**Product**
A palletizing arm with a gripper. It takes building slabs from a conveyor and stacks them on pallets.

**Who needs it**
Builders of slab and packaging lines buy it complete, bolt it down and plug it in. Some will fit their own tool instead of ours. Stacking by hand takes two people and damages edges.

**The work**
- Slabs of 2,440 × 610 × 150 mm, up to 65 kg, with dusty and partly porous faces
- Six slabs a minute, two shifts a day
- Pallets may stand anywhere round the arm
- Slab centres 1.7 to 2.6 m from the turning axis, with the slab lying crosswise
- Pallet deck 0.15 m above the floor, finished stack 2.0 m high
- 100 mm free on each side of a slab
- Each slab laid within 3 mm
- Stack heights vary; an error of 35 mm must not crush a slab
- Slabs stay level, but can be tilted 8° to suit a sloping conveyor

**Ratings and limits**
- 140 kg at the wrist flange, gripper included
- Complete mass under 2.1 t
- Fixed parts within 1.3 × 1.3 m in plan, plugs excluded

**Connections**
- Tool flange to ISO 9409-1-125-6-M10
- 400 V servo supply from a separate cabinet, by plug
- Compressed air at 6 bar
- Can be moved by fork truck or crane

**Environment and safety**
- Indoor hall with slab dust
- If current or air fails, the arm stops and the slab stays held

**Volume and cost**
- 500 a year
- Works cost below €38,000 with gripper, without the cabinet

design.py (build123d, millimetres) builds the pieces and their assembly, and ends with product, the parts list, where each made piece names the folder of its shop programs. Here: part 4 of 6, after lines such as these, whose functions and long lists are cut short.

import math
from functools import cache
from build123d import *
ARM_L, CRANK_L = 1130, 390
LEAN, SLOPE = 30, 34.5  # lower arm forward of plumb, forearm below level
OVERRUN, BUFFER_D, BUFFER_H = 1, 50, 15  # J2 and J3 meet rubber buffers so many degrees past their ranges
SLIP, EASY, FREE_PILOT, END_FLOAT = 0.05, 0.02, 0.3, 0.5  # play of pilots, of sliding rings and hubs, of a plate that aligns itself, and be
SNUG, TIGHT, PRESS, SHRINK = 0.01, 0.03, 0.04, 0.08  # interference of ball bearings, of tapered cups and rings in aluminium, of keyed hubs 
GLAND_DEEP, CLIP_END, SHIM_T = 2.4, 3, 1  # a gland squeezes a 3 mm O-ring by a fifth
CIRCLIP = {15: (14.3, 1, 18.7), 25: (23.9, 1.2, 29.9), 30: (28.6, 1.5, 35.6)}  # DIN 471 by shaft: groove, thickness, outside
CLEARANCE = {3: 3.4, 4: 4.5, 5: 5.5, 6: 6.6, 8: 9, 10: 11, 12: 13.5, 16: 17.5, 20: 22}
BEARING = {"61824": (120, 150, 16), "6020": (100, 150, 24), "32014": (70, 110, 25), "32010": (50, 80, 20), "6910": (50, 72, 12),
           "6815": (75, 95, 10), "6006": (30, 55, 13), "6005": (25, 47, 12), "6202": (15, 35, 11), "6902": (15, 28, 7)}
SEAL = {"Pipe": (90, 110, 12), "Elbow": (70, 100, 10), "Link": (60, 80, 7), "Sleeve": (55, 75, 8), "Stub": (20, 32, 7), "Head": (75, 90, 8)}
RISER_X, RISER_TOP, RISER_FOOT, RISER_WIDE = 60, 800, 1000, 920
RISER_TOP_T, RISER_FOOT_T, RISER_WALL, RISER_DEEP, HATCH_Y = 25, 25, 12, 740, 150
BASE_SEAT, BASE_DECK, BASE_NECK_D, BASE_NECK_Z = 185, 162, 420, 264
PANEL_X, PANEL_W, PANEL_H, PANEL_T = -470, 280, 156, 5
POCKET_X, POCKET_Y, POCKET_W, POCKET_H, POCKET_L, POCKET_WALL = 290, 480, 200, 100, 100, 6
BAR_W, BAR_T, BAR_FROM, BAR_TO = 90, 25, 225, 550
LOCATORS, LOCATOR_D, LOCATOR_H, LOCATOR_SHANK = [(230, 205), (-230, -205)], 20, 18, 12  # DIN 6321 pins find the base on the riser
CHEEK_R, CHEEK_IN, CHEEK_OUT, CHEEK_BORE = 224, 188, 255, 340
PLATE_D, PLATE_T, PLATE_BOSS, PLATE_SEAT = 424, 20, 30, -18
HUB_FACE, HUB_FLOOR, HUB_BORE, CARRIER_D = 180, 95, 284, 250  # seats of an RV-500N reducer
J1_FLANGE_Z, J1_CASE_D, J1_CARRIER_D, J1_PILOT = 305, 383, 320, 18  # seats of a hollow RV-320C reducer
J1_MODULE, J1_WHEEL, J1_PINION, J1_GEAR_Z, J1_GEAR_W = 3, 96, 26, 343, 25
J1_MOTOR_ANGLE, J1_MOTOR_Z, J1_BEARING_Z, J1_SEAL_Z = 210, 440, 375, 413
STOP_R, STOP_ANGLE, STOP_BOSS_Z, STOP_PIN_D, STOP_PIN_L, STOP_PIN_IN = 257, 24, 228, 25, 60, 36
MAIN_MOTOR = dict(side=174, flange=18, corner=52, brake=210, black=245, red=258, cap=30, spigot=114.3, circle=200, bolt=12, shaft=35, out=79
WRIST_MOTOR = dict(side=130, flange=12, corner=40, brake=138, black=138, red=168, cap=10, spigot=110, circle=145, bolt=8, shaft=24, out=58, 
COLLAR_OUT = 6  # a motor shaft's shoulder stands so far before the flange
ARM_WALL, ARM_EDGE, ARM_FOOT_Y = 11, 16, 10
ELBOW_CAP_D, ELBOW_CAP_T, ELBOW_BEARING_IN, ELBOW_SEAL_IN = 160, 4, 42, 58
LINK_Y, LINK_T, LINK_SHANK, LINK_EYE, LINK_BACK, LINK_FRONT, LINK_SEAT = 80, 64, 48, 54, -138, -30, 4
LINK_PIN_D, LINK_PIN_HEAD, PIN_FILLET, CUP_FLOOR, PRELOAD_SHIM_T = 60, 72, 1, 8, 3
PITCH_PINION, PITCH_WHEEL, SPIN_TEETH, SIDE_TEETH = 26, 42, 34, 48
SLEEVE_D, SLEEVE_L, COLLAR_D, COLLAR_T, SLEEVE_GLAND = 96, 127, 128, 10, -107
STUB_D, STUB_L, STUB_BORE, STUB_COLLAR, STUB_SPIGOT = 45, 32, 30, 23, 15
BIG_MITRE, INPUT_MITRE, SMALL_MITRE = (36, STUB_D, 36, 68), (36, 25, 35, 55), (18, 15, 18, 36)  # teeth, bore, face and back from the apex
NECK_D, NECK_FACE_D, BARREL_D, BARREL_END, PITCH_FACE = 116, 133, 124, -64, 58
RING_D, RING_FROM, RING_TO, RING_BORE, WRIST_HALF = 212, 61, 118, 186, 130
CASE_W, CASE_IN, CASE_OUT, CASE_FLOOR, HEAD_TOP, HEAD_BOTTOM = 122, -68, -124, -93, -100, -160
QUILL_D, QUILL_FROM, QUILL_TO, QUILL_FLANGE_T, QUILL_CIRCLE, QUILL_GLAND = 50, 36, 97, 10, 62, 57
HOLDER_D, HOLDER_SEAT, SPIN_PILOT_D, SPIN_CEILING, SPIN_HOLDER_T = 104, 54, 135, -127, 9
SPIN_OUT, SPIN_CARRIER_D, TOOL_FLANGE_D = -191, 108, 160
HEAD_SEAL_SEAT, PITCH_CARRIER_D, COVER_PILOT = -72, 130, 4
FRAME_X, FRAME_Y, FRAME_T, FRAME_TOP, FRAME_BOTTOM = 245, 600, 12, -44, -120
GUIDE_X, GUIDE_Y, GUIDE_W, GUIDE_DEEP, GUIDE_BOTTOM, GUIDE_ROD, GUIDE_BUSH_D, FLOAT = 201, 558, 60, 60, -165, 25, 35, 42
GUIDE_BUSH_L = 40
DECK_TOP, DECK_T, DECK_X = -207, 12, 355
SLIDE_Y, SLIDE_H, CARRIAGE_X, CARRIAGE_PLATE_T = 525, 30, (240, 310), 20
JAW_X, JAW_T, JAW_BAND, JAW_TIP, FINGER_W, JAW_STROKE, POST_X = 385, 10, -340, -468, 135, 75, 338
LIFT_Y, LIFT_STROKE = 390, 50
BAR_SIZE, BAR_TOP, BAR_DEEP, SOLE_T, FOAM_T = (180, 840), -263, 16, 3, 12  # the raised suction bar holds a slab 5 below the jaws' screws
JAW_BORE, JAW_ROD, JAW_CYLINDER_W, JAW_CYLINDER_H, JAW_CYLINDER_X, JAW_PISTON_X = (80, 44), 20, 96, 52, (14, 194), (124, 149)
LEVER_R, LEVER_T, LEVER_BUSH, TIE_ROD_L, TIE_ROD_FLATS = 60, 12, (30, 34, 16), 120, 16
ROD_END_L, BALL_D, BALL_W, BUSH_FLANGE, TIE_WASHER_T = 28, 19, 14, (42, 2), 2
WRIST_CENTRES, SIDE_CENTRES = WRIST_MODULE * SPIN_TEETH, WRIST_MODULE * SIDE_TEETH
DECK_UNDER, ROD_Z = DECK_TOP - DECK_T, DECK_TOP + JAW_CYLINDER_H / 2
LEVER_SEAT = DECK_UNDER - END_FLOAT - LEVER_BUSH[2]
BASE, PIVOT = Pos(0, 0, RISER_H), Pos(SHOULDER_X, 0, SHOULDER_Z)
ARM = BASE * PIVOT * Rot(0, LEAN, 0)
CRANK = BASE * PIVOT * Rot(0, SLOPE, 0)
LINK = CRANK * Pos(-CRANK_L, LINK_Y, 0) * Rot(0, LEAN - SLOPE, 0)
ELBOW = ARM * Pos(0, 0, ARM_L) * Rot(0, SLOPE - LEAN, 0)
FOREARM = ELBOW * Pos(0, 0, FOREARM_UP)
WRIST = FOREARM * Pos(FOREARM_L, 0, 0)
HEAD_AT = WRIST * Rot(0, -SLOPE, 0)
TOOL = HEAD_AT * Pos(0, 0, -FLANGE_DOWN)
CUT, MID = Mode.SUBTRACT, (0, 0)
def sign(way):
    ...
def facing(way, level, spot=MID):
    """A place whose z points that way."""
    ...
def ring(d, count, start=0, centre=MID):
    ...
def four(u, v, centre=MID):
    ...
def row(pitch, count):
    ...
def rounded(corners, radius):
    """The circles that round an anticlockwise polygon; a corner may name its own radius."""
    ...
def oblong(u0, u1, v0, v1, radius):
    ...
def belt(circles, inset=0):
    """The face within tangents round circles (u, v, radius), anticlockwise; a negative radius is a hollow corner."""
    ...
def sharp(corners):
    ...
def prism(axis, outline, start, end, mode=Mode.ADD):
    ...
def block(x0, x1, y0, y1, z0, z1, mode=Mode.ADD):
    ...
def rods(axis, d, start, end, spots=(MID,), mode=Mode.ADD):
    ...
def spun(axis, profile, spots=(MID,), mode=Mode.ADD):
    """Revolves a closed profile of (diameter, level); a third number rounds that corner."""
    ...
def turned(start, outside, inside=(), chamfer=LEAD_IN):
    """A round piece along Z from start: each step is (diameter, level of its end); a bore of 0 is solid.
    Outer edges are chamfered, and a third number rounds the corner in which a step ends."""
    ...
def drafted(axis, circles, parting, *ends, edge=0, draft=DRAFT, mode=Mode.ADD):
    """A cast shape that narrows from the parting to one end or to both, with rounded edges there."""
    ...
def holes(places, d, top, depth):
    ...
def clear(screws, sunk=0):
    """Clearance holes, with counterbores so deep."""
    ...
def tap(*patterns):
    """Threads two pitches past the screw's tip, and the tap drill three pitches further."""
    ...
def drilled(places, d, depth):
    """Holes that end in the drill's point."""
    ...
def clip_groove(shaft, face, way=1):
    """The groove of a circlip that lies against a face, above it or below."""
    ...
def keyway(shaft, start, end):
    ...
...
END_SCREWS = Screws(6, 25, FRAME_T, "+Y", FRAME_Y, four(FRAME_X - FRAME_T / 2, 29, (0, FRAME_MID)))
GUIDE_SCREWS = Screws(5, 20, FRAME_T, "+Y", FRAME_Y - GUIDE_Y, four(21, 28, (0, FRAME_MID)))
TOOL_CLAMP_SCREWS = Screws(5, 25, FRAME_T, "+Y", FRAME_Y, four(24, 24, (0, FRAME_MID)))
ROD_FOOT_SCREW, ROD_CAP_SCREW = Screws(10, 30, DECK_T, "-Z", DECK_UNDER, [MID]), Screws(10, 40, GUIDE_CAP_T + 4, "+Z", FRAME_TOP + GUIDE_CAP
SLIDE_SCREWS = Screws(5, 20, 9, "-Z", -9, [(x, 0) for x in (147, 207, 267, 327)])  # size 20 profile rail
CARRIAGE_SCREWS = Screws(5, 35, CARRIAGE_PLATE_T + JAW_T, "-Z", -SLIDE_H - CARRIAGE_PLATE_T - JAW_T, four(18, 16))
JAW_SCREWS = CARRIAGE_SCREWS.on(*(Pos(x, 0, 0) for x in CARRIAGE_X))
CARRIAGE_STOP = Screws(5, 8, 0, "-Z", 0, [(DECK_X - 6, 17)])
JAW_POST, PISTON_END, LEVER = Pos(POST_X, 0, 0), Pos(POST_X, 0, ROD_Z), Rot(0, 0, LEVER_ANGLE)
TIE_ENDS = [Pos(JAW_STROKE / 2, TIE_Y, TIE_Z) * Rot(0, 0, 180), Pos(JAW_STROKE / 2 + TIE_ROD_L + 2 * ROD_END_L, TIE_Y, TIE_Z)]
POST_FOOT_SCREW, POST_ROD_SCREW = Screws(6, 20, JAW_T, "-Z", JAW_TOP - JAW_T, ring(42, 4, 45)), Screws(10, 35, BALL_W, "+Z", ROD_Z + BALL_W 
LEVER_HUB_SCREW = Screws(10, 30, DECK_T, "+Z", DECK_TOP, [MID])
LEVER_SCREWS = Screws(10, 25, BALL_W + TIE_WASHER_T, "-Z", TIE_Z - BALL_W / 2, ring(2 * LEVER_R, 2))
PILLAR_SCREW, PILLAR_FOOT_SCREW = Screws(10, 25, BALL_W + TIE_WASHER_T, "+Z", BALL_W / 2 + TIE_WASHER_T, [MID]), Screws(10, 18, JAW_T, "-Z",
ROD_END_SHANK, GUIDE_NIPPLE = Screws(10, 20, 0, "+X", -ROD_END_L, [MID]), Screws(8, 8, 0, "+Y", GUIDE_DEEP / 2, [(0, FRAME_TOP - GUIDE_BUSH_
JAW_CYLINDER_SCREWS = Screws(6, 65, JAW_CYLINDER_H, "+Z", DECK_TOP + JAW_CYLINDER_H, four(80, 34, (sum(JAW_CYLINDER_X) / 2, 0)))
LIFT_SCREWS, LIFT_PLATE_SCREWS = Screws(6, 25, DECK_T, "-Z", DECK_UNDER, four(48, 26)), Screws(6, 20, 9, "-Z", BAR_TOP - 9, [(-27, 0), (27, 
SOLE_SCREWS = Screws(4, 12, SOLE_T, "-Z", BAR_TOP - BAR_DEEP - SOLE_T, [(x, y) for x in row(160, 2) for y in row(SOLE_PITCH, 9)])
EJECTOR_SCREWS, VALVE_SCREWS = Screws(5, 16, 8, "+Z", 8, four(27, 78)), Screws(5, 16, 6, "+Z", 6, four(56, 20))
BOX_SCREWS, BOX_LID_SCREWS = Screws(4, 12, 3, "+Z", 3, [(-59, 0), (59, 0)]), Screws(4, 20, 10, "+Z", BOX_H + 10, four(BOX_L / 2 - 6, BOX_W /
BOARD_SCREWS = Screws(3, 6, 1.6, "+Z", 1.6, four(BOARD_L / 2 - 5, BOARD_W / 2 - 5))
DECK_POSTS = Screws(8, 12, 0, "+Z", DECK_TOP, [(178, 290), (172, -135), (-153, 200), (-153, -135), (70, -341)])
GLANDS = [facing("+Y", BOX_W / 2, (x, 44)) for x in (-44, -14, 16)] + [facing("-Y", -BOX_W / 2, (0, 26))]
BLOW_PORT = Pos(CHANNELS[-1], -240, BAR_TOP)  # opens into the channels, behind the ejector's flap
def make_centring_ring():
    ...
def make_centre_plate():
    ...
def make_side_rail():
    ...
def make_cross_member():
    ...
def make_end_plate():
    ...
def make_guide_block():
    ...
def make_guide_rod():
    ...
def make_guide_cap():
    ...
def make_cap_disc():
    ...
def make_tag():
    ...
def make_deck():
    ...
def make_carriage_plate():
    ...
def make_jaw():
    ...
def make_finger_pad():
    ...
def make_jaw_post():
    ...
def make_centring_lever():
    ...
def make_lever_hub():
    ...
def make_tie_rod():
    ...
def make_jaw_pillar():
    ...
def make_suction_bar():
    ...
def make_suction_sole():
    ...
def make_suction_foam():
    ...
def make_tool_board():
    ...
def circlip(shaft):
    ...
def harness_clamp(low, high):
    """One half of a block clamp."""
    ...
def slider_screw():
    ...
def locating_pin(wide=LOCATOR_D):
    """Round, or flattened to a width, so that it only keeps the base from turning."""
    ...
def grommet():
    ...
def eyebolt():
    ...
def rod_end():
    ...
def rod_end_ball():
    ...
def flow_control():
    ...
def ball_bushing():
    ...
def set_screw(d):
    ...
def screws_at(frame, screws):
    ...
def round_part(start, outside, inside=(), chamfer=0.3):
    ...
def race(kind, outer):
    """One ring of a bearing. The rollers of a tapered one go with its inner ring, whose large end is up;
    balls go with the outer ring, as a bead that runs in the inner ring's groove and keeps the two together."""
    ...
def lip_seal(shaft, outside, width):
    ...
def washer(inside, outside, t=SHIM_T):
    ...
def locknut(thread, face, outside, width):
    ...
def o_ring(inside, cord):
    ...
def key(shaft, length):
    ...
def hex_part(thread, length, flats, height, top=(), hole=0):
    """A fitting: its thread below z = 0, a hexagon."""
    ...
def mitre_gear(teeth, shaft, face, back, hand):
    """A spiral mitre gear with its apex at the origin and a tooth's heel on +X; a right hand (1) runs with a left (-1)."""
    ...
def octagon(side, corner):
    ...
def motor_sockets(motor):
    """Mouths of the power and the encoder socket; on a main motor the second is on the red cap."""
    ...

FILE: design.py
def motor_case(motor):
    side, flange, wall, black, shaft, collar = (motor[size] for size in ("side", "flange", "brake", "black", "shaft", "collar"))
    with BuildPart() as part:
        prism("Z", oblong(-side / 2, side / 2, -side / 2, side / 2, side / 8), 0, flange)
        prism("Z", octagon(side, motor["corner"]), flange, black)
        turned(-5, [(motor["spigot"] - SLIP, 1)])
        for mouth in motor_sockets(motor)[:1 if motor is MAIN_MOTOR else 2]:
            x, y, z = mouth.position
            back = z + (34 if motor is MAIN_MOTOR else -34)
            rods("Z", 27, z, back, [(x, y)])
            block(x - 10, x + 10, y, -side / 2 - 1, min(z, back) + 4, max(z, back) - 4)
            block(x - 12, x + 12, -side / 2 - 4, -side / 2, min(z, back) - 30, max(z, back))
        spun("Z", [(0, -6), (collar + 0.1, -6), (collar + 0.1, flange + 6), (0.8 * side, flange + 6), (0.8 * side, flange + 24), (0.55 * side + 1, flange + 24),
                   (0.55 * side + 1, wall - 34), (0.8 * side, wall - 34), (0.8 * side, wall - 16), (shaft + 0.1, wall - 16), (shaft + 0.1, wall),
                   (0.8 * side, wall), (0.8 * side, black + 1), (0, black + 1)], mode=CUT)
        clear(motor_screws(motor, 0))
    return part.part


def motor_rotor(motor):
    shaft = motor["shaft"]
    with BuildPart() as part:
        turned(-motor["out"], [(shaft + SNUG, -COLLAR_OUT), (motor["collar"], motor["flange"] + 24), (0.55 * motor["side"], motor["brake"] - 34), (shaft, motor["red"] - 8)])
        key_shape(shaft, 3 - motor["out"], -COLLAR_OUT - 2)
        tap(J1_END_SCREW if motor is MAIN_MOTOR else WRIST_END_SCREW)
    return part.part


def motor_brake(motor):
    return round_part(motor["brake"], ((0.75 * motor["side"], motor["red"] - 12),), ((motor["shaft"] + 0.4, motor["red"] - 12),))


def motor_encoder(motor):
    side, red = motor["side"], motor["red"]
    with BuildPart() as part:
        drafted("Z", octagon(side, motor["corner"]), motor["black"], red, edge=2, draft=0)
        drafted("Z", rounded(ring(0.64 * side, 8, 22.5), 14), red, red + motor["cap"], edge=5, draft=5)
        if motor is MAIN_MOTOR:
            with Locations(motor_sockets(motor)[1]):
                rods("Z", 18, -20, 0)
            drafted("Z", oblong(-36, 36, 16, 26, 4), red + motor["cap"], red + motor["cap"] + 3, edge=1.5, draft=5)
        rods("Z", 0.8 * side, motor["black"], red - 6, mode=CUT)
        rods("Z", 9, red, red + 4, ring(0.76 * side, 4, 45))
    return part.part


def turret_reducer_case():
    top = J1_FLANGE_Z + J1_PILOT
    with BuildPart() as part:
        turned(BASE_SEAT + 11, [(J1_CASE_D, J1_FLANGE_Z - 25), (440, J1_FLANGE_Z), (J1_CASE_D - SLIP, top)], [(J1_CARRIER_D + 0.1, top)], chamfer=1)
        clear(J1_CASE_SCREWS)
    return part.part


def turret_reducer_carrier():
    with BuildPart() as part:
        turned(BASE_SEAT, [(J1_CARRIER_D - SLIP, 312)], [(138, 312)], chamfer=1)
        tap(J1_CARRIER_SCREWS)
    return part.part


def turret_reducer_input():
    with BuildPart() as part:
        turned(270, [(137.9, 313), (170, J1_GEAR_Z), (120.01, J1_BEARING_Z + 16)], [(100, J1_BEARING_Z + 16)])
        tap(CENTRE_GEAR_SCREWS)
    return part.part


def shoulder_reducer_case():
    face, floor = HUB_FACE - CHEEK_OUT, HUB_FLOOR - CHEEK_OUT
    with BuildPart() as part:
        turned(floor + 2, [(CARRIER_D + 8, floor + GREASE_ROOM), (HUB_BORE - SLIP, face), (325, face + 30), (HUB_BORE, PLATE_SEAT - 6)],
               [(40.2, floor + 6), (CARRIER_D + 0.1, PLATE_SEAT - 6)], chamfer=1)
        rods("Z", 70, floor, floor + 8, ring(150, 6), CUT)
        clear(HUB_SCREWS)
    return part.part


def shoulder_reducer_carrier():
    with BuildPart() as part:
        turned(HUB_FLOOR + 7 - CHEEK_OUT, [(CARRIER_D - SLIP, PLATE_SEAT)], [(60, -76), (90, PLATE_SEAT)], chamfer=1)
        tap(CARRIER_SCREWS)
    return part.part


def shoulder_reducer_input():
    tip = PLATE_BOSS - MAIN_MOTOR["out"]
    with BuildPart() as part:
        turned(HUB_FLOOR + 3 - CHEEK_OUT, [(40, -70), (58, 15)], [(0, tip), (MAIN_MOTOR["shaft"] + EASY, 15)])
        keyway(MAIN_MOTOR["shaft"], tip, 15)
        clear(DRAW_SCREW.on(Pos(0, 0, PLATE_BOSS)), sunk=14)
    return part.part


def pitch_reducer_case():
    inside, end = PITCH_CARRIER_D + 0.1, PITCH_TIP - COVER_PILOT - 1
    with BuildPart() as part:
        spun("Y", [(inside, PITCH_FACE - 3.5), (150 - SLIP, PITCH_FACE - 3.5), (150 - SLIP, PITCH_FACE), (183, PITCH_FACE), (183, end), (inside, end)])
        tap(PITCH_CASE_SCREWS)
    return part.part


def pitch_reducer_carrier():
    outside, recess = PITCH_CARRIER_D - EASY, PITCH_TIP - GLAND_DEEP
    with BuildPart() as part:
        spun("Y", [(INPUT_D + 3, PITCH_FACE + 10), (outside, PITCH_FACE + 10), (outside, PITCH_TIP), (70, PITCH_TIP), (70, recess), (INPUT_D + 3, recess)])
        tap(PITCH_CARRIER_SCREWS)
    return part.part


INPUT_D, PITCH_TIP, SPIN_TIP, SPIN_TOP = 32, RING_TO - 6, -SIDE_CENTRES - SPIN_OUT, SPIN_CEILING - SPIN_HOLDER_T - 1


def reducer_input(mitre, bearing, tip):
    """A reducer's input gear, with seats for a mitre gear and a bearing at one end and for a small bearing at the other."""
    _, shaft, face, back = mitre
    shoulder, (small, _, width) = back + BEARING[bearing][2], BEARING["6902"]
    with BuildPart() as part:
        turned(face - CLIP_END, [(shaft + SNUG, shoulder), (shaft + 5, shoulder + 3), (INPUT_D, tip - 3), (small + 3, tip), (small + SNUG, tip + width)])
        clip_groove(shaft, face, -1)
        key_shape(shaft, face + 1, face + (19 if shaft > 20 else 15), CUT)
    return part.part


def spin_reducer_case():
    with BuildPart() as part:
        turned(HEAD_BOTTOM - 25, [(186, HEAD_BOTTOM), (SPIN_PILOT_D - SLIP, SPIN_TOP)], [(SPIN_CARRIER_D + 0.1, SPIN_TOP)], chamfer=1)
        clear(SPIN_CASE_SCREWS, sunk=9)
    return part.part


def spin_reducer_carrier():
    with BuildPart() as part:
        turned(SPIN_OUT, [(SPIN_CARRIER_D - SLIP, SPIN_TOP)], [(51, SPIN_OUT + GLAND_DEEP), (INPUT_D + 3, SPIN_TOP - 8), (64, SPIN_TOP)])
        tap(FLANGE_SCREWS)
    return part.part


def panel_socket(pitch):
    with BuildPart() as part:
        prism("Z", rounded(four(21.5, pitch / 2 + 5), 4), 0, 4)
        prism("Z", rounded(four(21, pitch / 2 - 5.5), 5), 4, 29)
        prism("Z", rounded(four(17, pitch / 2 - 9.5), 3), -12, 0)
        prism("Z", rounded(four(17, pitch / 2 - 9.5), 3), 17, 29, CUT)
        rods("Z", CLEARANCE[SOCKET_SCREWS.size], 0, 4, four(16, pitch / 2), CUT)
    return part.part


def battery_box():
    with BuildPart() as part:
        prism("Z", oblong(-40, 40, -40, 40, 8), 0, 65)
        rods("Z", 13, -8, 0)
        rods("Z", 34.4, 3, 65, four(18, 18), CUT)
        tap(BATTERY_SCREWS, BATTERY_LID_SCREW)
    return part.part


def battery_lid():
    with BuildPart() as part:
        drafted("Z", oblong(-40, 40, -40, 40, 8), 65, 71, edge=2)
        rods("Z", 12, 64.5, 65, four(18, 18))  # contacts
        clear(BATTERY_LID_SCREW)
    return part.part


def conduit_clamp():
    with BuildPart() as part:
        prism("Y", rounded([(-33, 0), (33, 0), (33, 2 * CLAMP_H, 24), (-33, 2 * CLAMP_H, 24)], 2), -30, 30)
        rods("Y", 50, -30, 30, [(0, CLAMP_H)], CUT)
        rods("Z", 5, 0, 5, ring(34, 8), CUT)  # its foot indexes on a ring of holes
        rods("Z", 10, 0, 5, mode=CUT)
        tap(CLAMP_THREADS)
    return part.part


def profile_rail():
    with BuildPart() as part:
        prism("X", sharp([(-10, 0), (-10, -6), (-7, -9), (-10, -12), (-10, -17), (10, -17), (10, -12), (7, -9), (10, -6), (10, 0)]), 125, 350)
        clear(SLIDE_SCREWS, sunk=8)
    return part.part


def rail_carriage():
    with BuildPart() as part:
        block(-33, 33, -22, 22, -SLIDE_H, -5)
        prism("X", sharp([(-10.05, 0), (-10.05, -6), (-7.05, -9), (-10.05, -12), (-10.05, -17.05), (10.05, -17.05), (10.05, -12), (7.05, -9), (10.05, -6), (10.05, 0)]), -33, 33, CUT)
        tap(CARRIAGE_SCREWS)
    return part.part


PORT_D, PORT_DEEP, FLOW_CONTROL_L = 10, 7, 30  # M10x1
JAW_PORTS = [facing("+Y", JAW_CYLINDER_W / 2, (x, ROD_Z)) for x in (40, 160)]
LIFT_PORTS = [facing("-Y", -32, (0, z)) for z in (-125, -180)]
VALVE_PORTS = [facing("-Y", -40, (x, z)) for z in (16, 34) for x in row(18, 5)]
VALVE_INLET, VALVE_SOCKET = facing("-X", -60, (0, 25)), facing("-Y", -40, (18, 54))
EJECTOR_INLET, EJECTOR_SOCKET = (facing("+Z", 66, (0, y)) for y in (20, -40))


def fittings(ports):
    add([p * Solid.make_cylinder(6, 14, Plane.XY.offset(-14)) for p in ports])


def jaw_oval(inset=0):
    wide, high = JAW_BORE
    return belt([(y, ROD_Z, high / 2) for y in row(wide - high, 2)], inset)


def jaw_cylinder():
    back, front = JAW_PISTON_X[0] - JAW_STROKE, JAW_PISTON_X[1]
    with BuildPart() as part:
        prism("X", rounded(four(JAW_CYLINDER_W / 2, JAW_CYLINDER_H / 2, (0, ROD_Z)), 3), *JAW_CYLINDER_X)
        prism("X", jaw_oval(), back, front, CUT)
        rods("X", JAW_ROD + 6, back - 18, front + 18, [(0, ROD_Z)], CUT)  # rooms of the end cushions
        rods("X", JAW_ROD + 0.1, front, JAW_CYLINDER_X[1], [(0, ROD_Z)], CUT)
        drilled(JAW_PORTS, PORT_D, PORT_DEEP + 2)
        drilled(JAW_PORTS, 5, JAW_CYLINDER_W / 2)
        clear(JAW_CYLINDER_SCREWS)
    return part.part


def jaw_piston():
    with BuildPart() as part:
        prism("X", jaw_oval(SLIP), *JAW_PISTON_X)
        rods("X", JAW_ROD, JAW_PISTON_X[1], POST_X - ROD_END_L, [(0, ROD_Z)])
        tap(ROD_END_SHANK.on(PISTON_END))
    return part.part


def lift_cylinder():
    with BuildPart() as part:
        prism("Z", oblong(-56, 56, -32, 32, 3), DECK_TOP, -50)
        for x in (-24, -12, 12, 24):
            for y in (-32, 29):
                block(x - 2, x + 2, y, y + 3, DECK_TOP, -50, CUT)
        rods("Z", 40, -135 - LIFT_STROKE, -120, mode=CUT)
        rods("Z", 16.1, DECK_TOP, -130, mode=CUT)
        rods("Z", 16.1, DECK_TOP, -50, [(-39, 0), (39, 0)], CUT)
        drilled(LIFT_PORTS, PORT_D, PORT_DEEP + 2)
        drilled(LIFT_PORTS, 4, 18)
        tap(LIFT_SCREWS)
    return part.part


def lift_piston():
    with BuildPart() as part:
        prism("Z", oblong(-48, 48, -15, 15, 5), BAR_TOP, BAR_TOP + 14)
        rods("Z", 16, BAR_TOP + 14, -30, [(-39, 0), (39, 0)])
        turned(BAR_TOP + 14, [(16, -135), (39.9, -120)], chamfer=0)
        tap(LIFT_PLATE_SCREWS)
    return part.part


def valve_block():
    with BuildPart() as part:
        block(-62, 62, -28, 28, 0, 6)
        block(-48, 48, -28, 28, 6, 44)
        block(-48, 48, -28, -18, 44, 64)  # the coils plug into this rail
        for x, coils in zip(row(24, 4), (2, 2, 1, 1)):  # jaws, lift, vacuum and blow-off
            block(x - 11, x + 11, -18, 8 + 16 * coils, 44, 68)
        fittings(VALVE_PORTS + [VALVE_INLET, VALVE_SOCKET])
        rods("X", 8, 38, 48, [(0, 25)], CUT)
        clear(VALVE_SCREWS)
    return part.part


def dump_knob():
    with BuildPart() as part:
        spun("X", [(0, 38), (8, 38), (8, 56), (26, 56), (26, 66, 4), (0, 66)], [(0, 25)])
    return part.part


def ejector():
    with BuildPart() as part:
        block(-34, 34, -85, 85, 0, 8)
        prism("Y", oblong(-30, 30, 4, 54, 6), -70, 70)
        rods("Y", 36, -115, -70, [(0, 32)])
        fittings([EJECTOR_INLET, EJECTOR_SOCKET])
        rods("Z", 14, 0, 32, mode=CUT)
        rods("Y", 16, -115, 10, [(0, 32)], CUT)
        clear(EJECTOR_SCREWS)
    return part.part


def junction_box():
    outline = oblong(-BOX_L / 2, BOX_L / 2, -BOX_W / 2, BOX_W / 2, 6)
    with BuildPart() as part:
        prism("Z", outline, 0, BOX_H)
        prism("Z", belt(outline, 3), 3, BOX_H, CUT)
        rods("Z", 10, 3, BOX_H, four(BOX_L / 2 - 6, BOX_W / 2 - 6))
        rods("Z", 7, 3, BOARD_Z, four(BOARD_L / 2 - 5, BOARD_W / 2 - 5))
        holes(GLANDS, 12, 0, 3)
        clear(BOX_SCREWS)
        tap(BOX_LID_SCREWS, BOARD_SCREWS.on(Pos(0, 0, BOARD_Z)))
    return part.part


def junction_lid():
    with BuildPart() as part:
        drafted("Z", oblong(-BOX_L / 2, BOX_L / 2, -BOX_W / 2, BOX_W / 2, 6), BOX_H, BOX_H + 10, edge=1)
        prism("Z", oblong(-BOX_L / 2 + 3, BOX_L / 2 - 3, -BOX_W / 2 + 3, BOX_W / 2 - 3, 24), BOX_H, BOX_H + 7, CUT)
        clear(BOX_LID_SCREWS)
    return part.part


def meshed(line, wheel, pinion, turn=0):
    """How far a pinion is turned to mesh with a wheel, from which it lies at the angle line."""
    return line + 180 + (line - turn) * wheel / pinion + 180 / pinion


if __name__ == "__main__":
    main_motors, wrist_motors = [BASE * p for p in MAIN_MOTORS], [ELBOW * p for p in WRIST_MOTORS]
    main_rotors = [main_motors[0] * Rot(0, 0, 90 + meshed(J1_MOTOR_ANGLE, J1_WHEEL, J1_PINION)), *main_motors[1:]]
    wrist_rotors = [p * Rot(0, 0, 180 / teeth) for p, teeth in zip(wrist_motors, (PITCH_PINION, SPIN_TEETH))]
    pinions = [p * facing("-Z", -COLLAR_OUT) for p in main_rotors[:1] + wrist_rotors]
    cheeks, hubs, ears = [BASE * p for p in CHEEKS], [ARM * HUBS[0], CRANK * HUBS[1]], [ARM * p for p in EARS]
    shaft_ends = [FOREARM * p for p in SHAFT_ENDS]
    couplings = [p * Pos(0, 0, SHAFT_MIDDLE) for p in shaft_ends]
    half_tooth_turn = 180 / SMALL_MITRE[0]
    upper_turn = half_tooth_turn - SLOPE
    lower_turn = meshed(-90, SIDE_TEETH, SIDE_TEETH, upper_turn)
    quills = [HEAD_AT * facing("-Y", 0, (0, z)) * Rot(0, 0, turn) for z, turn in ((0, upper_turn), (-SIDE_CENTRES, lower_turn))]
    pitch_input = WRIST * PITCH_HOLDER * Rot(0, 0, 180 / BIG_MITRE[0])
    spin_input = HEAD_AT * SPIN_HOLDER * Rot(0, 0, half_tooth_turn - lower_turn)
    tips = [pitch_input * Pos(0, 0, PITCH_TIP), spin_input * Pos(0, 0, SPIN_TIP)]
    crank_pin, tail_pin = (frame * LINK_PIN for frame in (CRANK, ELBOW))
    link_bearings = [LINK * facing(way, sign(way) * LINK_SEAT, (0, z)) for z in (0, ARM_L) for way in ("+Y", "-Y")]
    shaft_bearings = [p * Pos(0, 0, z) for p in shaft_ends for z in (-SLEEVE_L, -BEARING["6910"][2])]
    spin_bearings = [p * Pos(0, 0, SPIN_SEAT) for p in shaft_ends] + [spin_input * Pos(0, 0, SMALL_MITRE[3])]
    quill_bearings = [p * Pos(0, 0, z) for p in quills for z in (QUILL_FROM, QUILL_TO - BEARING["6202"][2])]
    halves, guides, slides, lifts = ([TOOL * p for p in places] for places in (HALVES, GUIDES, SLIDES, LIFTS))
    posts = [f * p for f, screws in ((BASE, BASE_POST), (BASE, TURRET_POSTS), (ARM, ARM_POST), (ELBOW, SHELF_POST), (ELBOW, TOP_POST), (TOOL, DECK_POSTS)) for p in screws.places]
    flange_ports, cover = FLANGE_PORTS.on(TOOL).places, HEAD_AT * facing("+Y", 0)
    nipples = [f * p for f, screws in ((ARM, ARM_NIPPLE), (CRANK, CRANK_NIPPLE), (BASE, J1_NIPPLE), (ELBOW, ELBOW_NIPPLE), (TOOL, GUIDE_NIPPLE.on(*GUIDES)),
                                       (LINK, LINK_NIPPLES), (ARM, EAR_NIPPLES), (cover, COVER_NIPPLE)) for p in screws.places] + flange_ports[:1]
    buffers = TURRET_BUFFERS.on(BASE).places + ARM_BUFFER.on(ARM).places + ELBOW_BUFFER.on(ELBOW).places
    small_mitres = [WRIST * facing("-X", 0), *quills, spin_input]
    tie_ends = [h * p for h in halves for p in TIE_ENDS]
    rod_ends = [h * PISTON_END for h in halves] + tie_ends
    air_ports = [TOOL * c * p for cylinders, ports in ((JAW_CYLINDERS, JAW_PORTS), (LIFTS, LIFT_PORTS)) for c in cylinders for p in ports]
    locators = [BASE * Pos(x, y) * Rot(0, 0, math.degrees(math.atan2(y, x))) for x, y in LOCATORS]
    mitre_clip = MITRE_CLIP - CIRCLIP[15][1]
    circlips = [p * Pos(0, 0, SPIN_CLIP) for p in shaft_ends] + [p * Pos(0, 0, z) for p in quills for z in (mitre_clip, QUILL_CLIP)] + [spin_input * Pos(0, 0, mitre_clip)]
    small_keys = [p * Pos(0, 0, SPIN_KEY[0]) for p in shaft_ends] + [p * Pos(0, 0, z) for p in quills for z in QUILL_KEYS] + [spin_input * Pos(0, 0, QUILL_KEYS[0])]
    large_keys = [p * Pos(0, 0, LARGE_KEY[0]) for p in shaft_ends] + [pitch_input * Pos((INPUT_MITRE[1] - STUB_D) / 2, 0, INPUT_MITRE[2] + 1)]
    riser = [Pos(RISER_X, 0, 0) * p for p in HALVES]

    def each(places, piece, shift=Pos()):
        return [p * shift * piece for p in places]

    assembly = Compound(children=[
        riser[0] * make_riser_foot(),  # Riser foot-1
        *each(riser, make_riser_side(), Pos(0, SIDE_Y, 0)),  # Riser side
        *each(riser, make_riser_wall(), Pos(RISER_DEEP / 2 - RISER_WALL, 0, 0)),  # Riser wall
        BASE * make_riser_top(),  # Riser top-1
        locators[0] * locating_pin(),  # Round locator-1
        locators[1] * locating_pin(LOCATOR_SHANK + 2),  # Flat locator-1
        BASE * make_base(),  # Base-1
        *screws_at(BASE, BASE_SCREWS),  # Base screw
        *each([BASE * p for p in POCKETS], make_pocket_bar()),  # Pocket bar
        *each([BASE * p for p in POCKETS], make_fork_pocket(), Pos(0, POCKET_Y, BAR_T + POCKET_H / 2)),  # Fork pocket
        *screws_at(BASE, POCKET_SCREWS.on(*POCKETS)),  # Pocket screw
        *each(EYEBOLT.on(*POCKETS).on(BASE).places, eyebolt()),  # Eyebolt
        BASE * make_connector_panel(),  # Connector panel-1
        *screws_at(BASE, PANEL_SCREWS),  # Panel screw
        BASE * SOCKETS[0] * panel_socket(SOCKET_PITCHES[0]),  # Power socket-1
        BASE * SOCKETS[1] * panel_socket(SOCKET_PITCHES[1]),  # Signal socket-1
        *screws_at(BASE, SOCKET_SCREWS),  # Socket screw
        BASE * BATTERY_BOX * battery_box(),  # Battery box-1
        BASE * BATTERY_BOX * battery_lid(),  # Battery lid-1
        *each([BASE * BATTERY_BOX * Pos(*s, 3) for s in four(18, 18)], round_part(0, ((33.5, 60), (9, 61.5)))),  # Cell
        *screws_at(BASE, BATTERY_SCREWS.on(BATTERY_BOX)),  # Battery screw
        *screws_at(BASE * BATTERY_BOX, BATTERY_LID_SCREW),  # Battery lid screw
        *screws_at(BASE, EARTH_STUD),  # Earth stud
        BASE * EARTH_STUD.places[0] * facing("-Z", -PANEL_T - 1) * hex_part(8, 0, 10, 5.2, (), 6),  # Earth nut-1
        *screws_at(BASE, EARTH_SCREW),  # Earth screw
        *each([BASE * AIR_INLET, FOREARM * AIR_OUTLET], hex_part(14, 8, 17, 5, [(13, 18)], 6)),  # Air union
        BASE * make_cable_pipe(),  # Cable pipe-1
        BASE * Pos(0, 0, BASE_SEAT - GLAND_DEEP / 2) * o_ring(145, 3),  # Base O-ring-1
        BASE * turret_reducer_carrier(),  # Turret reducer carrier-1
        BASE * turret_reducer_case(),  # Turret reducer case-1
        BASE * turret_reducer_input(),  # Turret reducer input-1
        *screws_at(BASE, J1_CARRIER_SCREWS),  # Turret carrier screw
        *screws_at(BASE, J1_CASE_SCREWS),  # Turret case screw
        BASE * Pos(0, 0, J1_GEAR_Z) * make_centre_gear(),  # Centre gear-1
        *screws_at(BASE, CENTRE_GEAR_SCREWS),  # Centre gear screw
        BASE * Pos(0, 0, J1_BEARING_Z) * race("61824", False),  # Centre bearing inner-1

        BASE * Pos(0, 0, J1_BEARING_Z) * race("61824", True),  # Centre bearing outer-1
        BASE * Pos(0, 0, J1_SEAL_Z - 12) * lip_seal(*SEAL["Pipe"]),  # Pipe seal-1
        pinions[0] * make_turret_pinion(),  # Turret pinion-1
        pinions[0] * Pos(0, 0, J1_PINION_SEAT) * make_turret_end_washer(),  # Turret end washer-1
        *screws_at(main_rotors[0], J1_END_SCREW),  # Turret end screw
        BASE * make_turret(),  # Turret-1
        BASE * make_zero_plate(),  # Zero plate-1
        *screws_at(BASE, ZERO_SCREWS),  # Zero screw
        BASE * STOP_PIN_AT * Pos(0, 0, -STOP_PIN_IN) * round_part(0, ((STOP_PIN_D, STOP_PIN_L),), (), 2.5),  # Stop pin-1
        BASE * SLIDER * make_stop_slider(),  # Stop slider-1
        BASE * SLIDER * make_stop_lug(),  # Stop lug-1
        *each(SLIDER_SCREWS.on(BASE).places, slider_screw()),  # Slider screw
        BASE * make_harness_bracket(),  # Harness bracket-1
        *screws_at(BASE, BRACKET_SCREWS),  # Bracket screw
        BASE * make_harness_mast(),  # Harness mast-1
        *screws_at(BASE, MAST_SCREWS),  # Mast screw
        *each([BASE * p for p in HARNESS_CLAMPS], harness_clamp(0, BLOCK_H / 2)),  # Harness clamp
        *each([BASE * p for p in HARNESS_CLAMPS], harness_clamp(BLOCK_H / 2, BLOCK_H)),  # Harness clamp cap
        *screws_at(BASE, HARNESS_CLAMP_SCREWS.on(*HARNESS_CLAMPS)),  # Harness clamp screw
        *each(buffers, round_part(-BUFFER_STUD.length, ((BUFFER_STUD.size, 0), (BUFFER_D, BUFFER_H)))),  # Buffer
        *each(posts, hex_part(8, 12, 13, POST_H)),  # Tie post
        *each(hubs, shoulder_reducer_case()),  # Shoulder reducer case
        *each(cheeks, shoulder_reducer_carrier()),  # Shoulder reducer carrier
        *each(cheeks, shoulder_reducer_input()),  # Shoulder reducer input
        *screws_at(Pos(), DRAW_SCREW.on(*main_motors[1:])),  # Draw screw
        *screws_at(Pos(), HUB_SCREWS.on(*hubs)),  # Hub screw
        *each(cheeks, make_motor_plate()),  # Motor plate
        *screws_at(BASE, CHEEK_SCREWS.on(*CHEEKS)),  # Cheek screw
        *screws_at(BASE, CARRIER_SCREWS.on(*CHEEKS)),  # Carrier screw
        *each(nipples, hex_part(8, 8, 9, 4, [(4.5, 8), (6.5, 12)], 2)),  # Grease nipple
        *screws_at(BASE, GREASE_PLUGS.on(*CHEEKS)),  # Grease plug
        *each(J1_DRAIN.on(BASE).places + TAIL_PULLER.on(tail_pin).places, set_screw(J1_DRAIN.size)),  # Drain plug
        *each(BARREL_PORT.on(WRIST).places + HEAD_PORT.on(HEAD_AT).places + flange_ports[1:], set_screw(BARREL_PORT.size)),  # Port plug
        *each(main_motors, motor_case(MAIN_MOTOR)),  # Main motor
        *each(main_rotors, motor_rotor(MAIN_MOTOR)),  # Main rotor
        *each(main_motors, motor_brake(MAIN_MOTOR)),  # Main brake
        *each(main_motors, motor_encoder(MAIN_MOTOR)),  # Main encoder
        *each(main_motors + [p * facing("-Z", PLATE_SEAT) for p in cheeks], o_ring(115, 3), Pos(0, 0, -GLAND_DEEP / 2)),  # Main O-ring
        *screws_at(BASE, MAIN_MOTOR_SCREWS.on(*MAIN_MOTORS)),  # Main motor screw
        *each([BASE * p for p in GROMMETS], grommet()),  # Grommet
        *screws_at(BASE, GROMMET_SCREWS.on(*GROMMETS)),  # Grommet screw
        ARM * make_lower_arm(),  # Lower arm-1
        ARM * make_arm_cover(),  # Arm cover-1
        *screws_at(ARM, ARM_COVER_SCREWS),  # Arm cover screw
        ARM * APRON * make_fork_apron(),  # Fork apron-1
        *screws_at(ARM * APRON, APRON_SCREWS),  # Apron screw
        CRANK * make_crank(),  # Crank-1
        CRANK * facing("-Y", ARM_FOOT_Y) * race("6020", False),  # Support bearing inner-1
        ARM * facing("-Y", ARM_FOOT_Y) * race("6020", True),  # Support bearing outer-1
        LINK * make_link(),  # Link-1
        *each(link_bearings, race("32010", False)),  # Link bearing inner
        *each(link_bearings, race("32010", True)),  # Link bearing outer
        *each(link_bearings[:3], lip_seal(*SEAL["Link"]), facing("-Z", LINK_T / 2 - LINK_SEAT)),  # Link seal
        crank_pin * make_crank_pin(),  # Crank pin-1
        *screws_at(crank_pin, PIN_FLANGE_SCREWS),  # Pin flange screw
        crank_pin * make_preload_cup(),  # Preload cup-1
        crank_pin * Pos(0, 0, CLEVIS_NEAR + CUP_FLOOR) * make_preload_shim(),  # Preload shim-1
        *screws_at(crank_pin, CRANK_PIN_SCREW),  # Preload screw
        tail_pin * make_tail_pin(),  # Tail pin-1
        tail_pin * facing("-Z", LINK_IN) * locknut(LINK_JOURNAL, 62, 70, 13),  # Tail locknut-1
        LINK * TAIL_CAP * make_tail_cap(),  # Tail cap-1
        *screws_at(LINK, TAIL_CAP_SCREWS.on(TAIL_CAP)),  # Tail cap screw
        ELBOW * make_elbow_housing(),  # Elbow housing-1
        ELBOW * facing("+Y", 0) * make_elbow_pin(),  # Elbow pin-1
        *each(ears, lip_seal(*SEAL["Elbow"]), Pos(0, 0, -ELBOW_SEAL_IN)),  # Elbow seal
        *each(ears, race("32014", False), Pos(0, 0, -ELBOW_BEARING_IN)),  # Elbow bearing inner
        *each(ears, race("32014", True), Pos(0, 0, -ELBOW_BEARING_IN)),  # Elbow bearing outer
        *each(ears, locknut(70, 85, 92, 14), Pos(0, 0, BEARING["32014"][2] - ELBOW_BEARING_IN)),  # Elbow locknut
        *each(ears, make_elbow_cap()),  # Elbow cap
        *screws_at(ARM, CAP_SCREWS.on(*EARS)),  # Elbow cap screw
        ELBOW * BAND * make_elbow_band(),  # Elbow band-1
        *screws_at(ELBOW * BAND, BAND_SCREWS),  # Band screw
        ELBOW * make_motor_guard(),  # Motor guard-1
        *screws_at(ELBOW, GUARD_SCREWS),  # Guard screw
        *screws_at(ELBOW, GEAR_CASE_PLUG),  # Gear case plug
        *each(wrist_motors, motor_case(WRIST_MOTOR)),  # Wrist motor
        *each(wrist_rotors, motor_rotor(WRIST_MOTOR)),  # Wrist rotor
        *each(wrist_motors, motor_brake(WRIST_MOTOR)),  # Wrist brake
        *each(wrist_motors, motor_encoder(WRIST_MOTOR)),  # Wrist encoder
        *each(wrist_motors, o_ring(110, 3), Pos(0, 0, -GLAND_DEEP / 2)),  # Wrist O-ring
        *screws_at(ELBOW, WRIST_MOTOR_SCREWS.on(*WRIST_MOTORS)),  # Wrist motor screw
        pinions[1] * make_pitch_pinion(),  # Pitch pinion-1
        pinions[2] * make_spin_pinion(),  # Spin pinion-1
        *each(pinions[1:], make_wrist_end_washer(), Pos(0, 0, PINION_L)),  # Wrist end washer
        *screws_at(Pos(), WRIST_END_SCREW.on(*wrist_rotors)),  # Wrist end screw
        FOREARM * make_forearm(),  # Forearm-1
        *screws_at(FOREARM, FOREARM_SCREWS),  # Forearm screw
        *each(FOREARM_SCREWS.on(FOREARM).places, washer(10.5, 20, FOREARM_WASHER_T), Pos(0, 0, -FOREARM_WASHER_T)),  # Forearm washer
        FOREARM * FOREARM_PLUG.places[0] * set_screw(FOREARM_PLUG.size),  # Forearm plug-1
        *each(shaft_ends, make_pitch_tube()),  # Pitch tube
        *each(shaft_ends, make_spin_tube()),  # Spin tube
        *each(couplings, make_coupling_flange()),  # Coupling flange
        *screws_at(Pos(), COUPLING_SCREWS.on(*couplings)),  # Coupling screw
        couplings[1] * make_steady_journal(),  # Steady journal-1
        couplings[1] * Pos(0, 0, -BEARING["6006"][2] / 2) * race("6006", False),  # Steady bearing inner-1
        couplings[1] * Pos(0, 0, -BEARING["6006"][2] / 2) * race("6006", True),  # Steady bearing outer-1
        couplings[1] * Pos(0, 0, BEARING["6006"][2] / 2) * circlip(30),  # Steady circlip-1
        *each(shaft_ends, make_pitch_stub()),  # Pitch stub
        *each(shaft_ends, make_spin_stub()),  # Spin stub
        shaft_ends[0] * make_rear_sleeve(),  # Rear sleeve-1
        shaft_ends[1] * make_shaft_sleeve(),  # Shaft sleeve-1
        *screws_at(FOREARM, SLEEVE_SCREWS.on(*SHAFT_ENDS)),  # Sleeve screw
        *each(shaft_ends, o_ring(90, 3), Pos(0, 0, SLEEVE_GLAND)),  # Sleeve O-ring
        *each(shaft_ends, lip_seal(*SEAL["Sleeve"]), facing("-Z", SLEEVE_SEAL_SEAT)),  # Sleeve seal
        *each(shaft_ends, lip_seal(*SEAL["Stub"]), facing("-Z", STUB_SEAL_SEAT)),  # Stub seal
        *each(shaft_ends, make_bearing_spacer()),  # Bearing spacer
        *each(shaft_bearings, race("6910", False)),  # Pitch bearing inner
        *each(shaft_bearings, race("6910", True)),  # Pitch bearing outer
        *each(spin_bearings, race("6202", False)),  # Spin bearing inner
        *each(spin_bearings, race("6202", True)),  # Spin bearing outer
        *each(large_keys, key(STUB_D, 18)),  # Large key
        *each(small_keys, key(15, 14)),  # Small key
        *each([shaft_ends[0] * Pos(0, 0, STUB_L)] + [p * Pos(0, 0, QUILL_TO) for p in quills], washer(15.1, 21)),  # Shim ring
        shaft_ends[0] * make_pitch_gear(),  # Pitch gear-1
        shaft_ends[0] * Pos(0, 0, STUB_L + SHIM_T) * make_spin_gear(),  # Spin gear-1
        WRIST * facing("-X", 0) * mitre_gear(*BIG_MITRE, -1),  # Large mitre gear-1
        pitch_input * mitre_gear(*INPUT_MITRE, 1),  # Input mitre gear-1
        *each([WRIST * facing("-X", 0), spin_input], mitre_gear(*SMALL_MITRE, -1)),  # Small mitre pinion
        *each(quills, mitre_gear(*SMALL_MITRE, 1)),  # Small mitre gear
        shaft_ends[1] * washer(STUB_D + 0.1, 55),  # Large shim-1
        *each([pitch_input * Pos(0, 0, z - SHIM_T) for z in INPUT_MITRE[2:]], washer(25.1, 32)),  # Input shim
        *each([p * Pos(0, 0, z - SHIM_T) for p in small_mitres for z in SMALL_MITRE[2:]], washer(15.1, 21)),  # Mitre shim
        FOREARM * make_strip_cover(),  # Strip cover-1
        *screws_at(FOREARM, STRIP_SCREWS),  # Strip screw
        FOREARM * make_hose_tray(),  # Hose tray-1
        *screws_at(FOREARM, TRAY_SCREWS),  # Tray screw
        FOREARM * make_hump_lid(),  # Hump lid-1
        *screws_at(FOREARM, LID_SCREWS),  # Lid screw
        FOREARM * TOOL_SOCKET * hex_part(14, 8, 17, 4, [(12, 14)]),  # Tool socket-1
        *each([FOREARM * ARM_CLAMP, TOOL * TOOL_CLAMP], conduit_clamp()),  # Conduit clamp
        *screws_at(FOREARM, CLAMP_SCREWS.on(ARM_CLAMP)),  # Arm clamp screw
        WRIST * make_wrist_housing(),  # Wrist housing-1
        *screws_at(WRIST, NECK_SCREWS),  # Neck screw
        WRIST * pitch_reducer_case(),  # Pitch reducer case-1
        HEAD_AT * pitch_reducer_carrier(),  # Pitch reducer carrier-1
        pitch_input * reducer_input(INPUT_MITRE, "6005", PITCH_TIP),  # Pitch reducer input-1
        pitch_input * Pos(0, 0, INPUT_MITRE[2] - SHIM_T - CIRCLIP[25][1]) * circlip(25),  # Input circlip-1
        pitch_input * Pos(0, 0, INPUT_MITRE[3]) * race("6005", False),  # Input bearing inner-1
        pitch_input * Pos(0, 0, INPUT_MITRE[3]) * race("6005", True),  # Input bearing outer-1
        WRIST * PITCH_HOLDER * make_pitch_holder(),  # Pitch holder-1
        *screws_at(WRIST * PITCH_HOLDER, PITCH_HOLDER_SCREWS),  # Pitch holder screw
        *each(tips, race("6902", False)),  # Tip bearing inner
        *each(tips, race("6902", True)),  # Tip bearing outer
        *each(tips, washer(22, 28), Pos(0, 0, BEARING["6902"][2])),  # Tip shim
        *screws_at(WRIST, PITCH_CASE_SCREWS),  # Pitch case screw
        HEAD_AT * make_wrist_head(),  # Wrist head-1
        cover * make_ring_cover(),  # Ring cover-1
        cover * Pos(0, 0, PITCH_TIP - GLAND_DEEP / 2) * o_ring(63, 3),  # Cover O-ring-1
        *screws_at(HEAD_AT, RING_SCREWS),  # Ring screw
        *screws_at(HEAD_AT, PITCH_CARRIER_SCREWS),  # Pitch carrier screw
        HEAD_AT * facing("+Y", CASE_FLOOR) * race("6815", False),  # Head bearing inner-1
        HEAD_AT * facing("+Y", CASE_FLOOR) * race("6815", True),  # Head bearing outer-1
        HEAD_AT * facing("+Y", HEAD_SEAL_SEAT - SEAL["Head"][2]) * lip_seal(*SEAL["Head"]),  # Head seal-1
        WRIST * QUILLS[0] * make_quill(),  # Quill-1
        *screws_at(WRIST * QUILLS[0], QUILL_SCREWS),  # Quill screw
        *each(QUILL_WASHERS.on(WRIST * QUILLS[0]).places, washer(5, 9)),  # Bonded seal
        WRIST * QUILLS[0] * Pos(0, 0, QUILL_GLAND) * o_ring(44, 3),  # Quill O-ring-1
        HEAD_AT * QUILLS[1] * make_lower_quill(),  # Lower quill-1
        *screws_at(HEAD_AT * QUILLS[1], LOWER_QUILL_SCREWS),  # Lower quill screw
        *each(quills, make_quill_shaft()),  # Quill shaft
        *each(quill_bearings, race("6202", False)),  # Quill bearing inner
        *each(quill_bearings, race("6202", True)),  # Quill bearing outer
        *each(quills, make_side_gear(), Pos(0, 0, QUILL_TO + SHIM_T)),  # Side gear
        *each(circlips, circlip(15)),  # Circlip
        HEAD_AT * make_side_cover(),  # Side cover-1
        *screws_at(HEAD_AT, SIDE_COVER_SCREWS),  # Side cover screw
        *screws_at(HEAD_AT, SIDE_PLUG),  # Side plug
        HEAD_AT * spin_reducer_case(),  # Spin reducer case-1
        HEAD_AT * spin_reducer_carrier(),  # Spin reducer carrier-1
        spin_input * reducer_input(SMALL_MITRE, "6202", SPIN_TIP),  # Spin reducer input-1
        HEAD_AT * SPIN_HOLDER * make_spin_holder(),  # Spin holder-1
        *screws_at(HEAD_AT * SPIN_HOLDER, SPIN_HOLDER_SCREWS),  # Spin holder screw
        *screws_at(HEAD_AT, SPIN_CASE_SCREWS),  # Spin case screw
        TOOL * make_tool_flange(),  # Tool flange-1
        HEAD_AT * Pos(0, 0, SPIN_OUT + GLAND_DEEP / 2) * o_ring(44, 3),  # Flange O-ring-1
        *screws_at(HEAD_AT, FLANGE_SCREWS),  # Flange screw
        TOOL * Pos(*TOOL_DOWEL[0], -12) * round_part(0, ((10, 24),), (), 1),  # Tool dowel-1
        TOOL * make_centre_plate(),  # Centre plate-1
        TOOL * make_centring_ring(),  # Centring ring-1
        *screws_at(TOOL, TOOL_SCREWS),  # Tool screw
        *each(halves, make_side_rail()),  # Side rail
        *each(halves, make_cross_member()),  # Cross member
        *each(halves, make_end_plate()),  # End plate
        *screws_at(TOOL, RAIL_TOP_SCREWS.on(*HALVES)),  # Rail top screw
        *screws_at(TOOL, RAIL_CROSS_SCREWS.on(*HALVES)),  # Rail cross screw
        *screws_at(TOOL, END_SCREWS.on(*HALVES)),  # End screw
        *screws_at(TOOL, TOOL_CLAMP_SCREWS),  # Tool clamp screw
        *each(guides, make_guide_block()),  # Guide block
        *each([p * Pos(0, 0, z) for z in (FRAME_TOP - GUIDE_BUSH_L, GUIDE_BOTTOM) for p in guides], ball_bushing()),  # Guide bush
        *each(guides, make_tag()),  # Tag
        *screws_at(TOOL, GUIDE_SCREWS.on(*GUIDES)),  # Guide screw
        *each(guides, make_guide_rod()),  # Guide rod
        *each(guides, make_guide_cap()),  # Guide cap
        *each(guides, make_cap_disc()),  # Cap disc
        *screws_at(TOOL, ROD_FOOT_SCREW.on(*GUIDES)),  # Rod foot screw
        *screws_at(TOOL, ROD_CAP_SCREW.on(*GUIDES)),  # Rod cap screw
        TOOL * make_deck(),  # Deck-1
        *each(slides, profile_rail()),  # Profile rail
        *screws_at(TOOL, SLIDE_SCREWS.on(*SLIDES)),  # Slide screw
        *each([p * Pos(x, 0, 0) for p in slides for x in CARRIAGE_X], rail_carriage()),  # Carriage
        *each(CARRIAGE_STOP.on(*slides).places, hex_part(CARRIAGE_STOP.size, CARRIAGE_STOP.length, 8, 20)),  # Carriage stop
        *each(slides, make_carriage_plate()),  # Carriage plate
        *each(halves, make_jaw()),  # Jaw
        *screws_at(TOOL, JAW_SCREWS.on(*SLIDES)),  # Jaw screw
        *each([p * Pos(0, s * (FRAME_Y - FINGER_W / 2), 0) for p in halves for s in (1, -1)], make_finger_pad()),  # Finger pad
        *each(halves, make_jaw_post(), JAW_POST),  # Jaw post
        *screws_at(TOOL, POST_FOOT_SCREW.on(JAW_POST).on(*HALVES)),  # Post foot screw
        *each(rod_ends, rod_end()),  # Rod end
        *each(rod_ends, rod_end_ball()),  # Rod end ball
        *screws_at(TOOL, POST_ROD_SCREW.on(JAW_POST).on(*HALVES)),  # Post rod screw
        *each([TOOL * p for p in JAW_CYLINDERS], jaw_cylinder()),  # Jaw cylinder
        *each(halves, jaw_piston()),  # Jaw piston
        *screws_at(TOOL, JAW_CYLINDER_SCREWS.on(*HALVES)),  # Jaw cylinder screw
        TOOL * LEVER * make_centring_lever(),  # Centring lever-1
        TOOL * Pos(0, 0, LEVER_SEAT) * round_part(0, (BUSH_FLANGE, (LEVER_BUSH[1] + PRESS, LEVER_BUSH[2])), (LEVER_BUSH[::2],)),  # Lever bush-1
        TOOL * make_lever_hub(),  # Lever hub-1
        *screws_at(TOOL, LEVER_HUB_SCREW),  # Lever hub screw
        *screws_at(TOOL * LEVER, LEVER_SCREWS),  # Lever screw
        *each(halves, make_tie_rod()),  # Tie rod
        *each(tie_ends, washer(10.5, 20, TIE_WASHER_T), Pos(0, 0, BALL_W / 2)),  # Tie washer
        *each(tie_ends[1::2], make_jaw_pillar()),  # Jaw pillar
        *screws_at(Pos(), PILLAR_SCREW.on(*tie_ends[1::2])),  # Pillar screw
        *screws_at(Pos(), PILLAR_FOOT_SCREW.on(*tie_ends[1::2])),  # Pillar foot screw
        *each(lifts, lift_cylinder()),  # Lift cylinder
        *each(lifts, lift_piston()),  # Lift piston
        *screws_at(TOOL, LIFT_SCREWS.on(*LIFTS)),  # Lift screw

        *each(air_ports, flow_control()),  # Flow control
        TOOL * make_suction_bar(),  # Suction bar-1
        *screws_at(TOOL, LIFT_PLATE_SCREWS.on(*LIFTS)),  # Lift plate screw
        TOOL * make_suction_sole(),  # Suction sole-1
        *screws_at(TOOL, SOLE_SCREWS),  # Sole screw
        TOOL * make_suction_foam(),  # Suction foam-1
        TOOL * EJECTOR * ejector(),  # Ejector-1
        *screws_at(TOOL, EJECTOR_SCREWS.on(EJECTOR)),  # Ejector screw
        TOOL * BLOW_PORT * hex_part(PORT_D, PORT_DEEP, 13, 5, [(12, 18)], 4),  # Blow-off fitting-1
        TOOL * VALVES * valve_block(),  # Valve block-1
        TOOL * VALVES * dump_knob(),  # Dump knob-1
        *screws_at(TOOL, VALVE_SCREWS.on(VALVES)),  # Valve screw
        TOOL * SENSOR * hex_part(18, 30, 24, 4, [(16, 10)]),  # Slab sensor-1
        TOOL * BOX * junction_box(),  # Junction box-1
        TOOL * BOX * junction_lid(),  # Junction lid-1
        *screws_at(TOOL, BOX_SCREWS.on(BOX)),  # Box screw
        *screws_at(TOOL, BOX_LID_SCREWS.on(BOX)),  # Box lid screw
        *each([TOOL * BOX * p for p in GLANDS], hex_part(12, 8, 15, 3.5, [(16, 22)], 6.6)),  # Gland
        TOOL * BOX * Pos(0, 0, BOARD_Z) * make_tool_board(),  # Tool board-1
        *screws_at(TOOL * BOX * Pos(0, 0, BOARD_Z), BOARD_SCREWS),  # Board screw
    ])

    # ------------------------------------------------------------ pieces
    YELLOW, BLACK, GREY, ALLOY = "#e6cb1e paint", "#26272a paint", "#66686c paint", "#a9abb0 paint"
    IRON, STEEL, GEAR_STEEL, PIN_STEEL, ALUMINIUM = "ductile iron", "mild steel S235", "case-hardening steel 16MnCr5", "alloy steel 42CrMo4", "aluminium 6061-T6"
    made = [
        (STEEL, GREY, "Riser foot, Riser side, Riser wall, Riser top"),
        (STEEL, BLACK, "Fork pocket, Connector panel, Harness bracket"),
        ("structural steel S355", BLACK, "Pocket bar, Stop slider, Stop lug"),
        ("structural steel S355", YELLOW, "Ring cover"),
        (STEEL, "#3b3a40 paint", "Elbow cap, Tail cap, Elbow band, Fork apron"),
        (STEEL, YELLOW, "Zero plate, Harness mast, Arm cover, Motor guard, Strip cover, Hump lid"),
        ("structural steel S355", "steel", "Cable pipe, Pitch tube, Spin tube, Pitch stub, Spin stub, Coupling flange, Steady journal, Bearing spacer"),
        (IRON, BLACK, "Base"),
        (IRON, YELLOW, "Turret, Motor plate, Lower arm, Crank, Link, Elbow housing, Wrist housing, Wrist head"),
        ("aluminium A356", YELLOW, "Forearm"),  # T6
        (GEAR_STEEL, "steel", "Centre gear, Turret pinion, Pitch pinion, Spin pinion, Pitch gear, Spin gear, Side gear"),
        (PIN_STEEL, "steel", "Elbow pin, Tail pin, Crank pin, Quill, Lower quill, Quill shaft, Turret end washer, Wrist end washer"),
        ("steel C45", "steel", "Rear sleeve, Pitch holder, Spin holder, Preload shim"),
        ("steel C45", YELLOW, "Preload cup"),
        ("steel C45", "blackened steel", "Tool flange"),
        ("hardened shaft steel", "steel", "Guide rod"),
        (ALUMINIUM, YELLOW, "Side cover"),
        (ALUMINIUM, "aluminium", "Centre plate, Side rail, Cross member, End plate, Deck, Hose tray, Shaft sleeve, Carriage plate, Jaw post, Suction bar, Suction sole, Cap disc"),
        ("aluminium 5052-H32", "aluminium", "Jaw"),
        ("structural steel S355", "zinc steel", "Centring lever, Tie rod, Jaw pillar"),
        (ALUMINIUM, BLACK, "Guide block, Guide cap"),
        ("stainless steel 304", "stainless steel", "Centring ring, Lever hub"),
        ("rubber NR", "#a8434f plastic", "Finger pad"),
        ("foam", "black plastic", "Suction foam"),
        ("ABS", "#e8b818 plastic", "Tag"),
        ("FR4", "green plastic", "Tool board"),
    ]
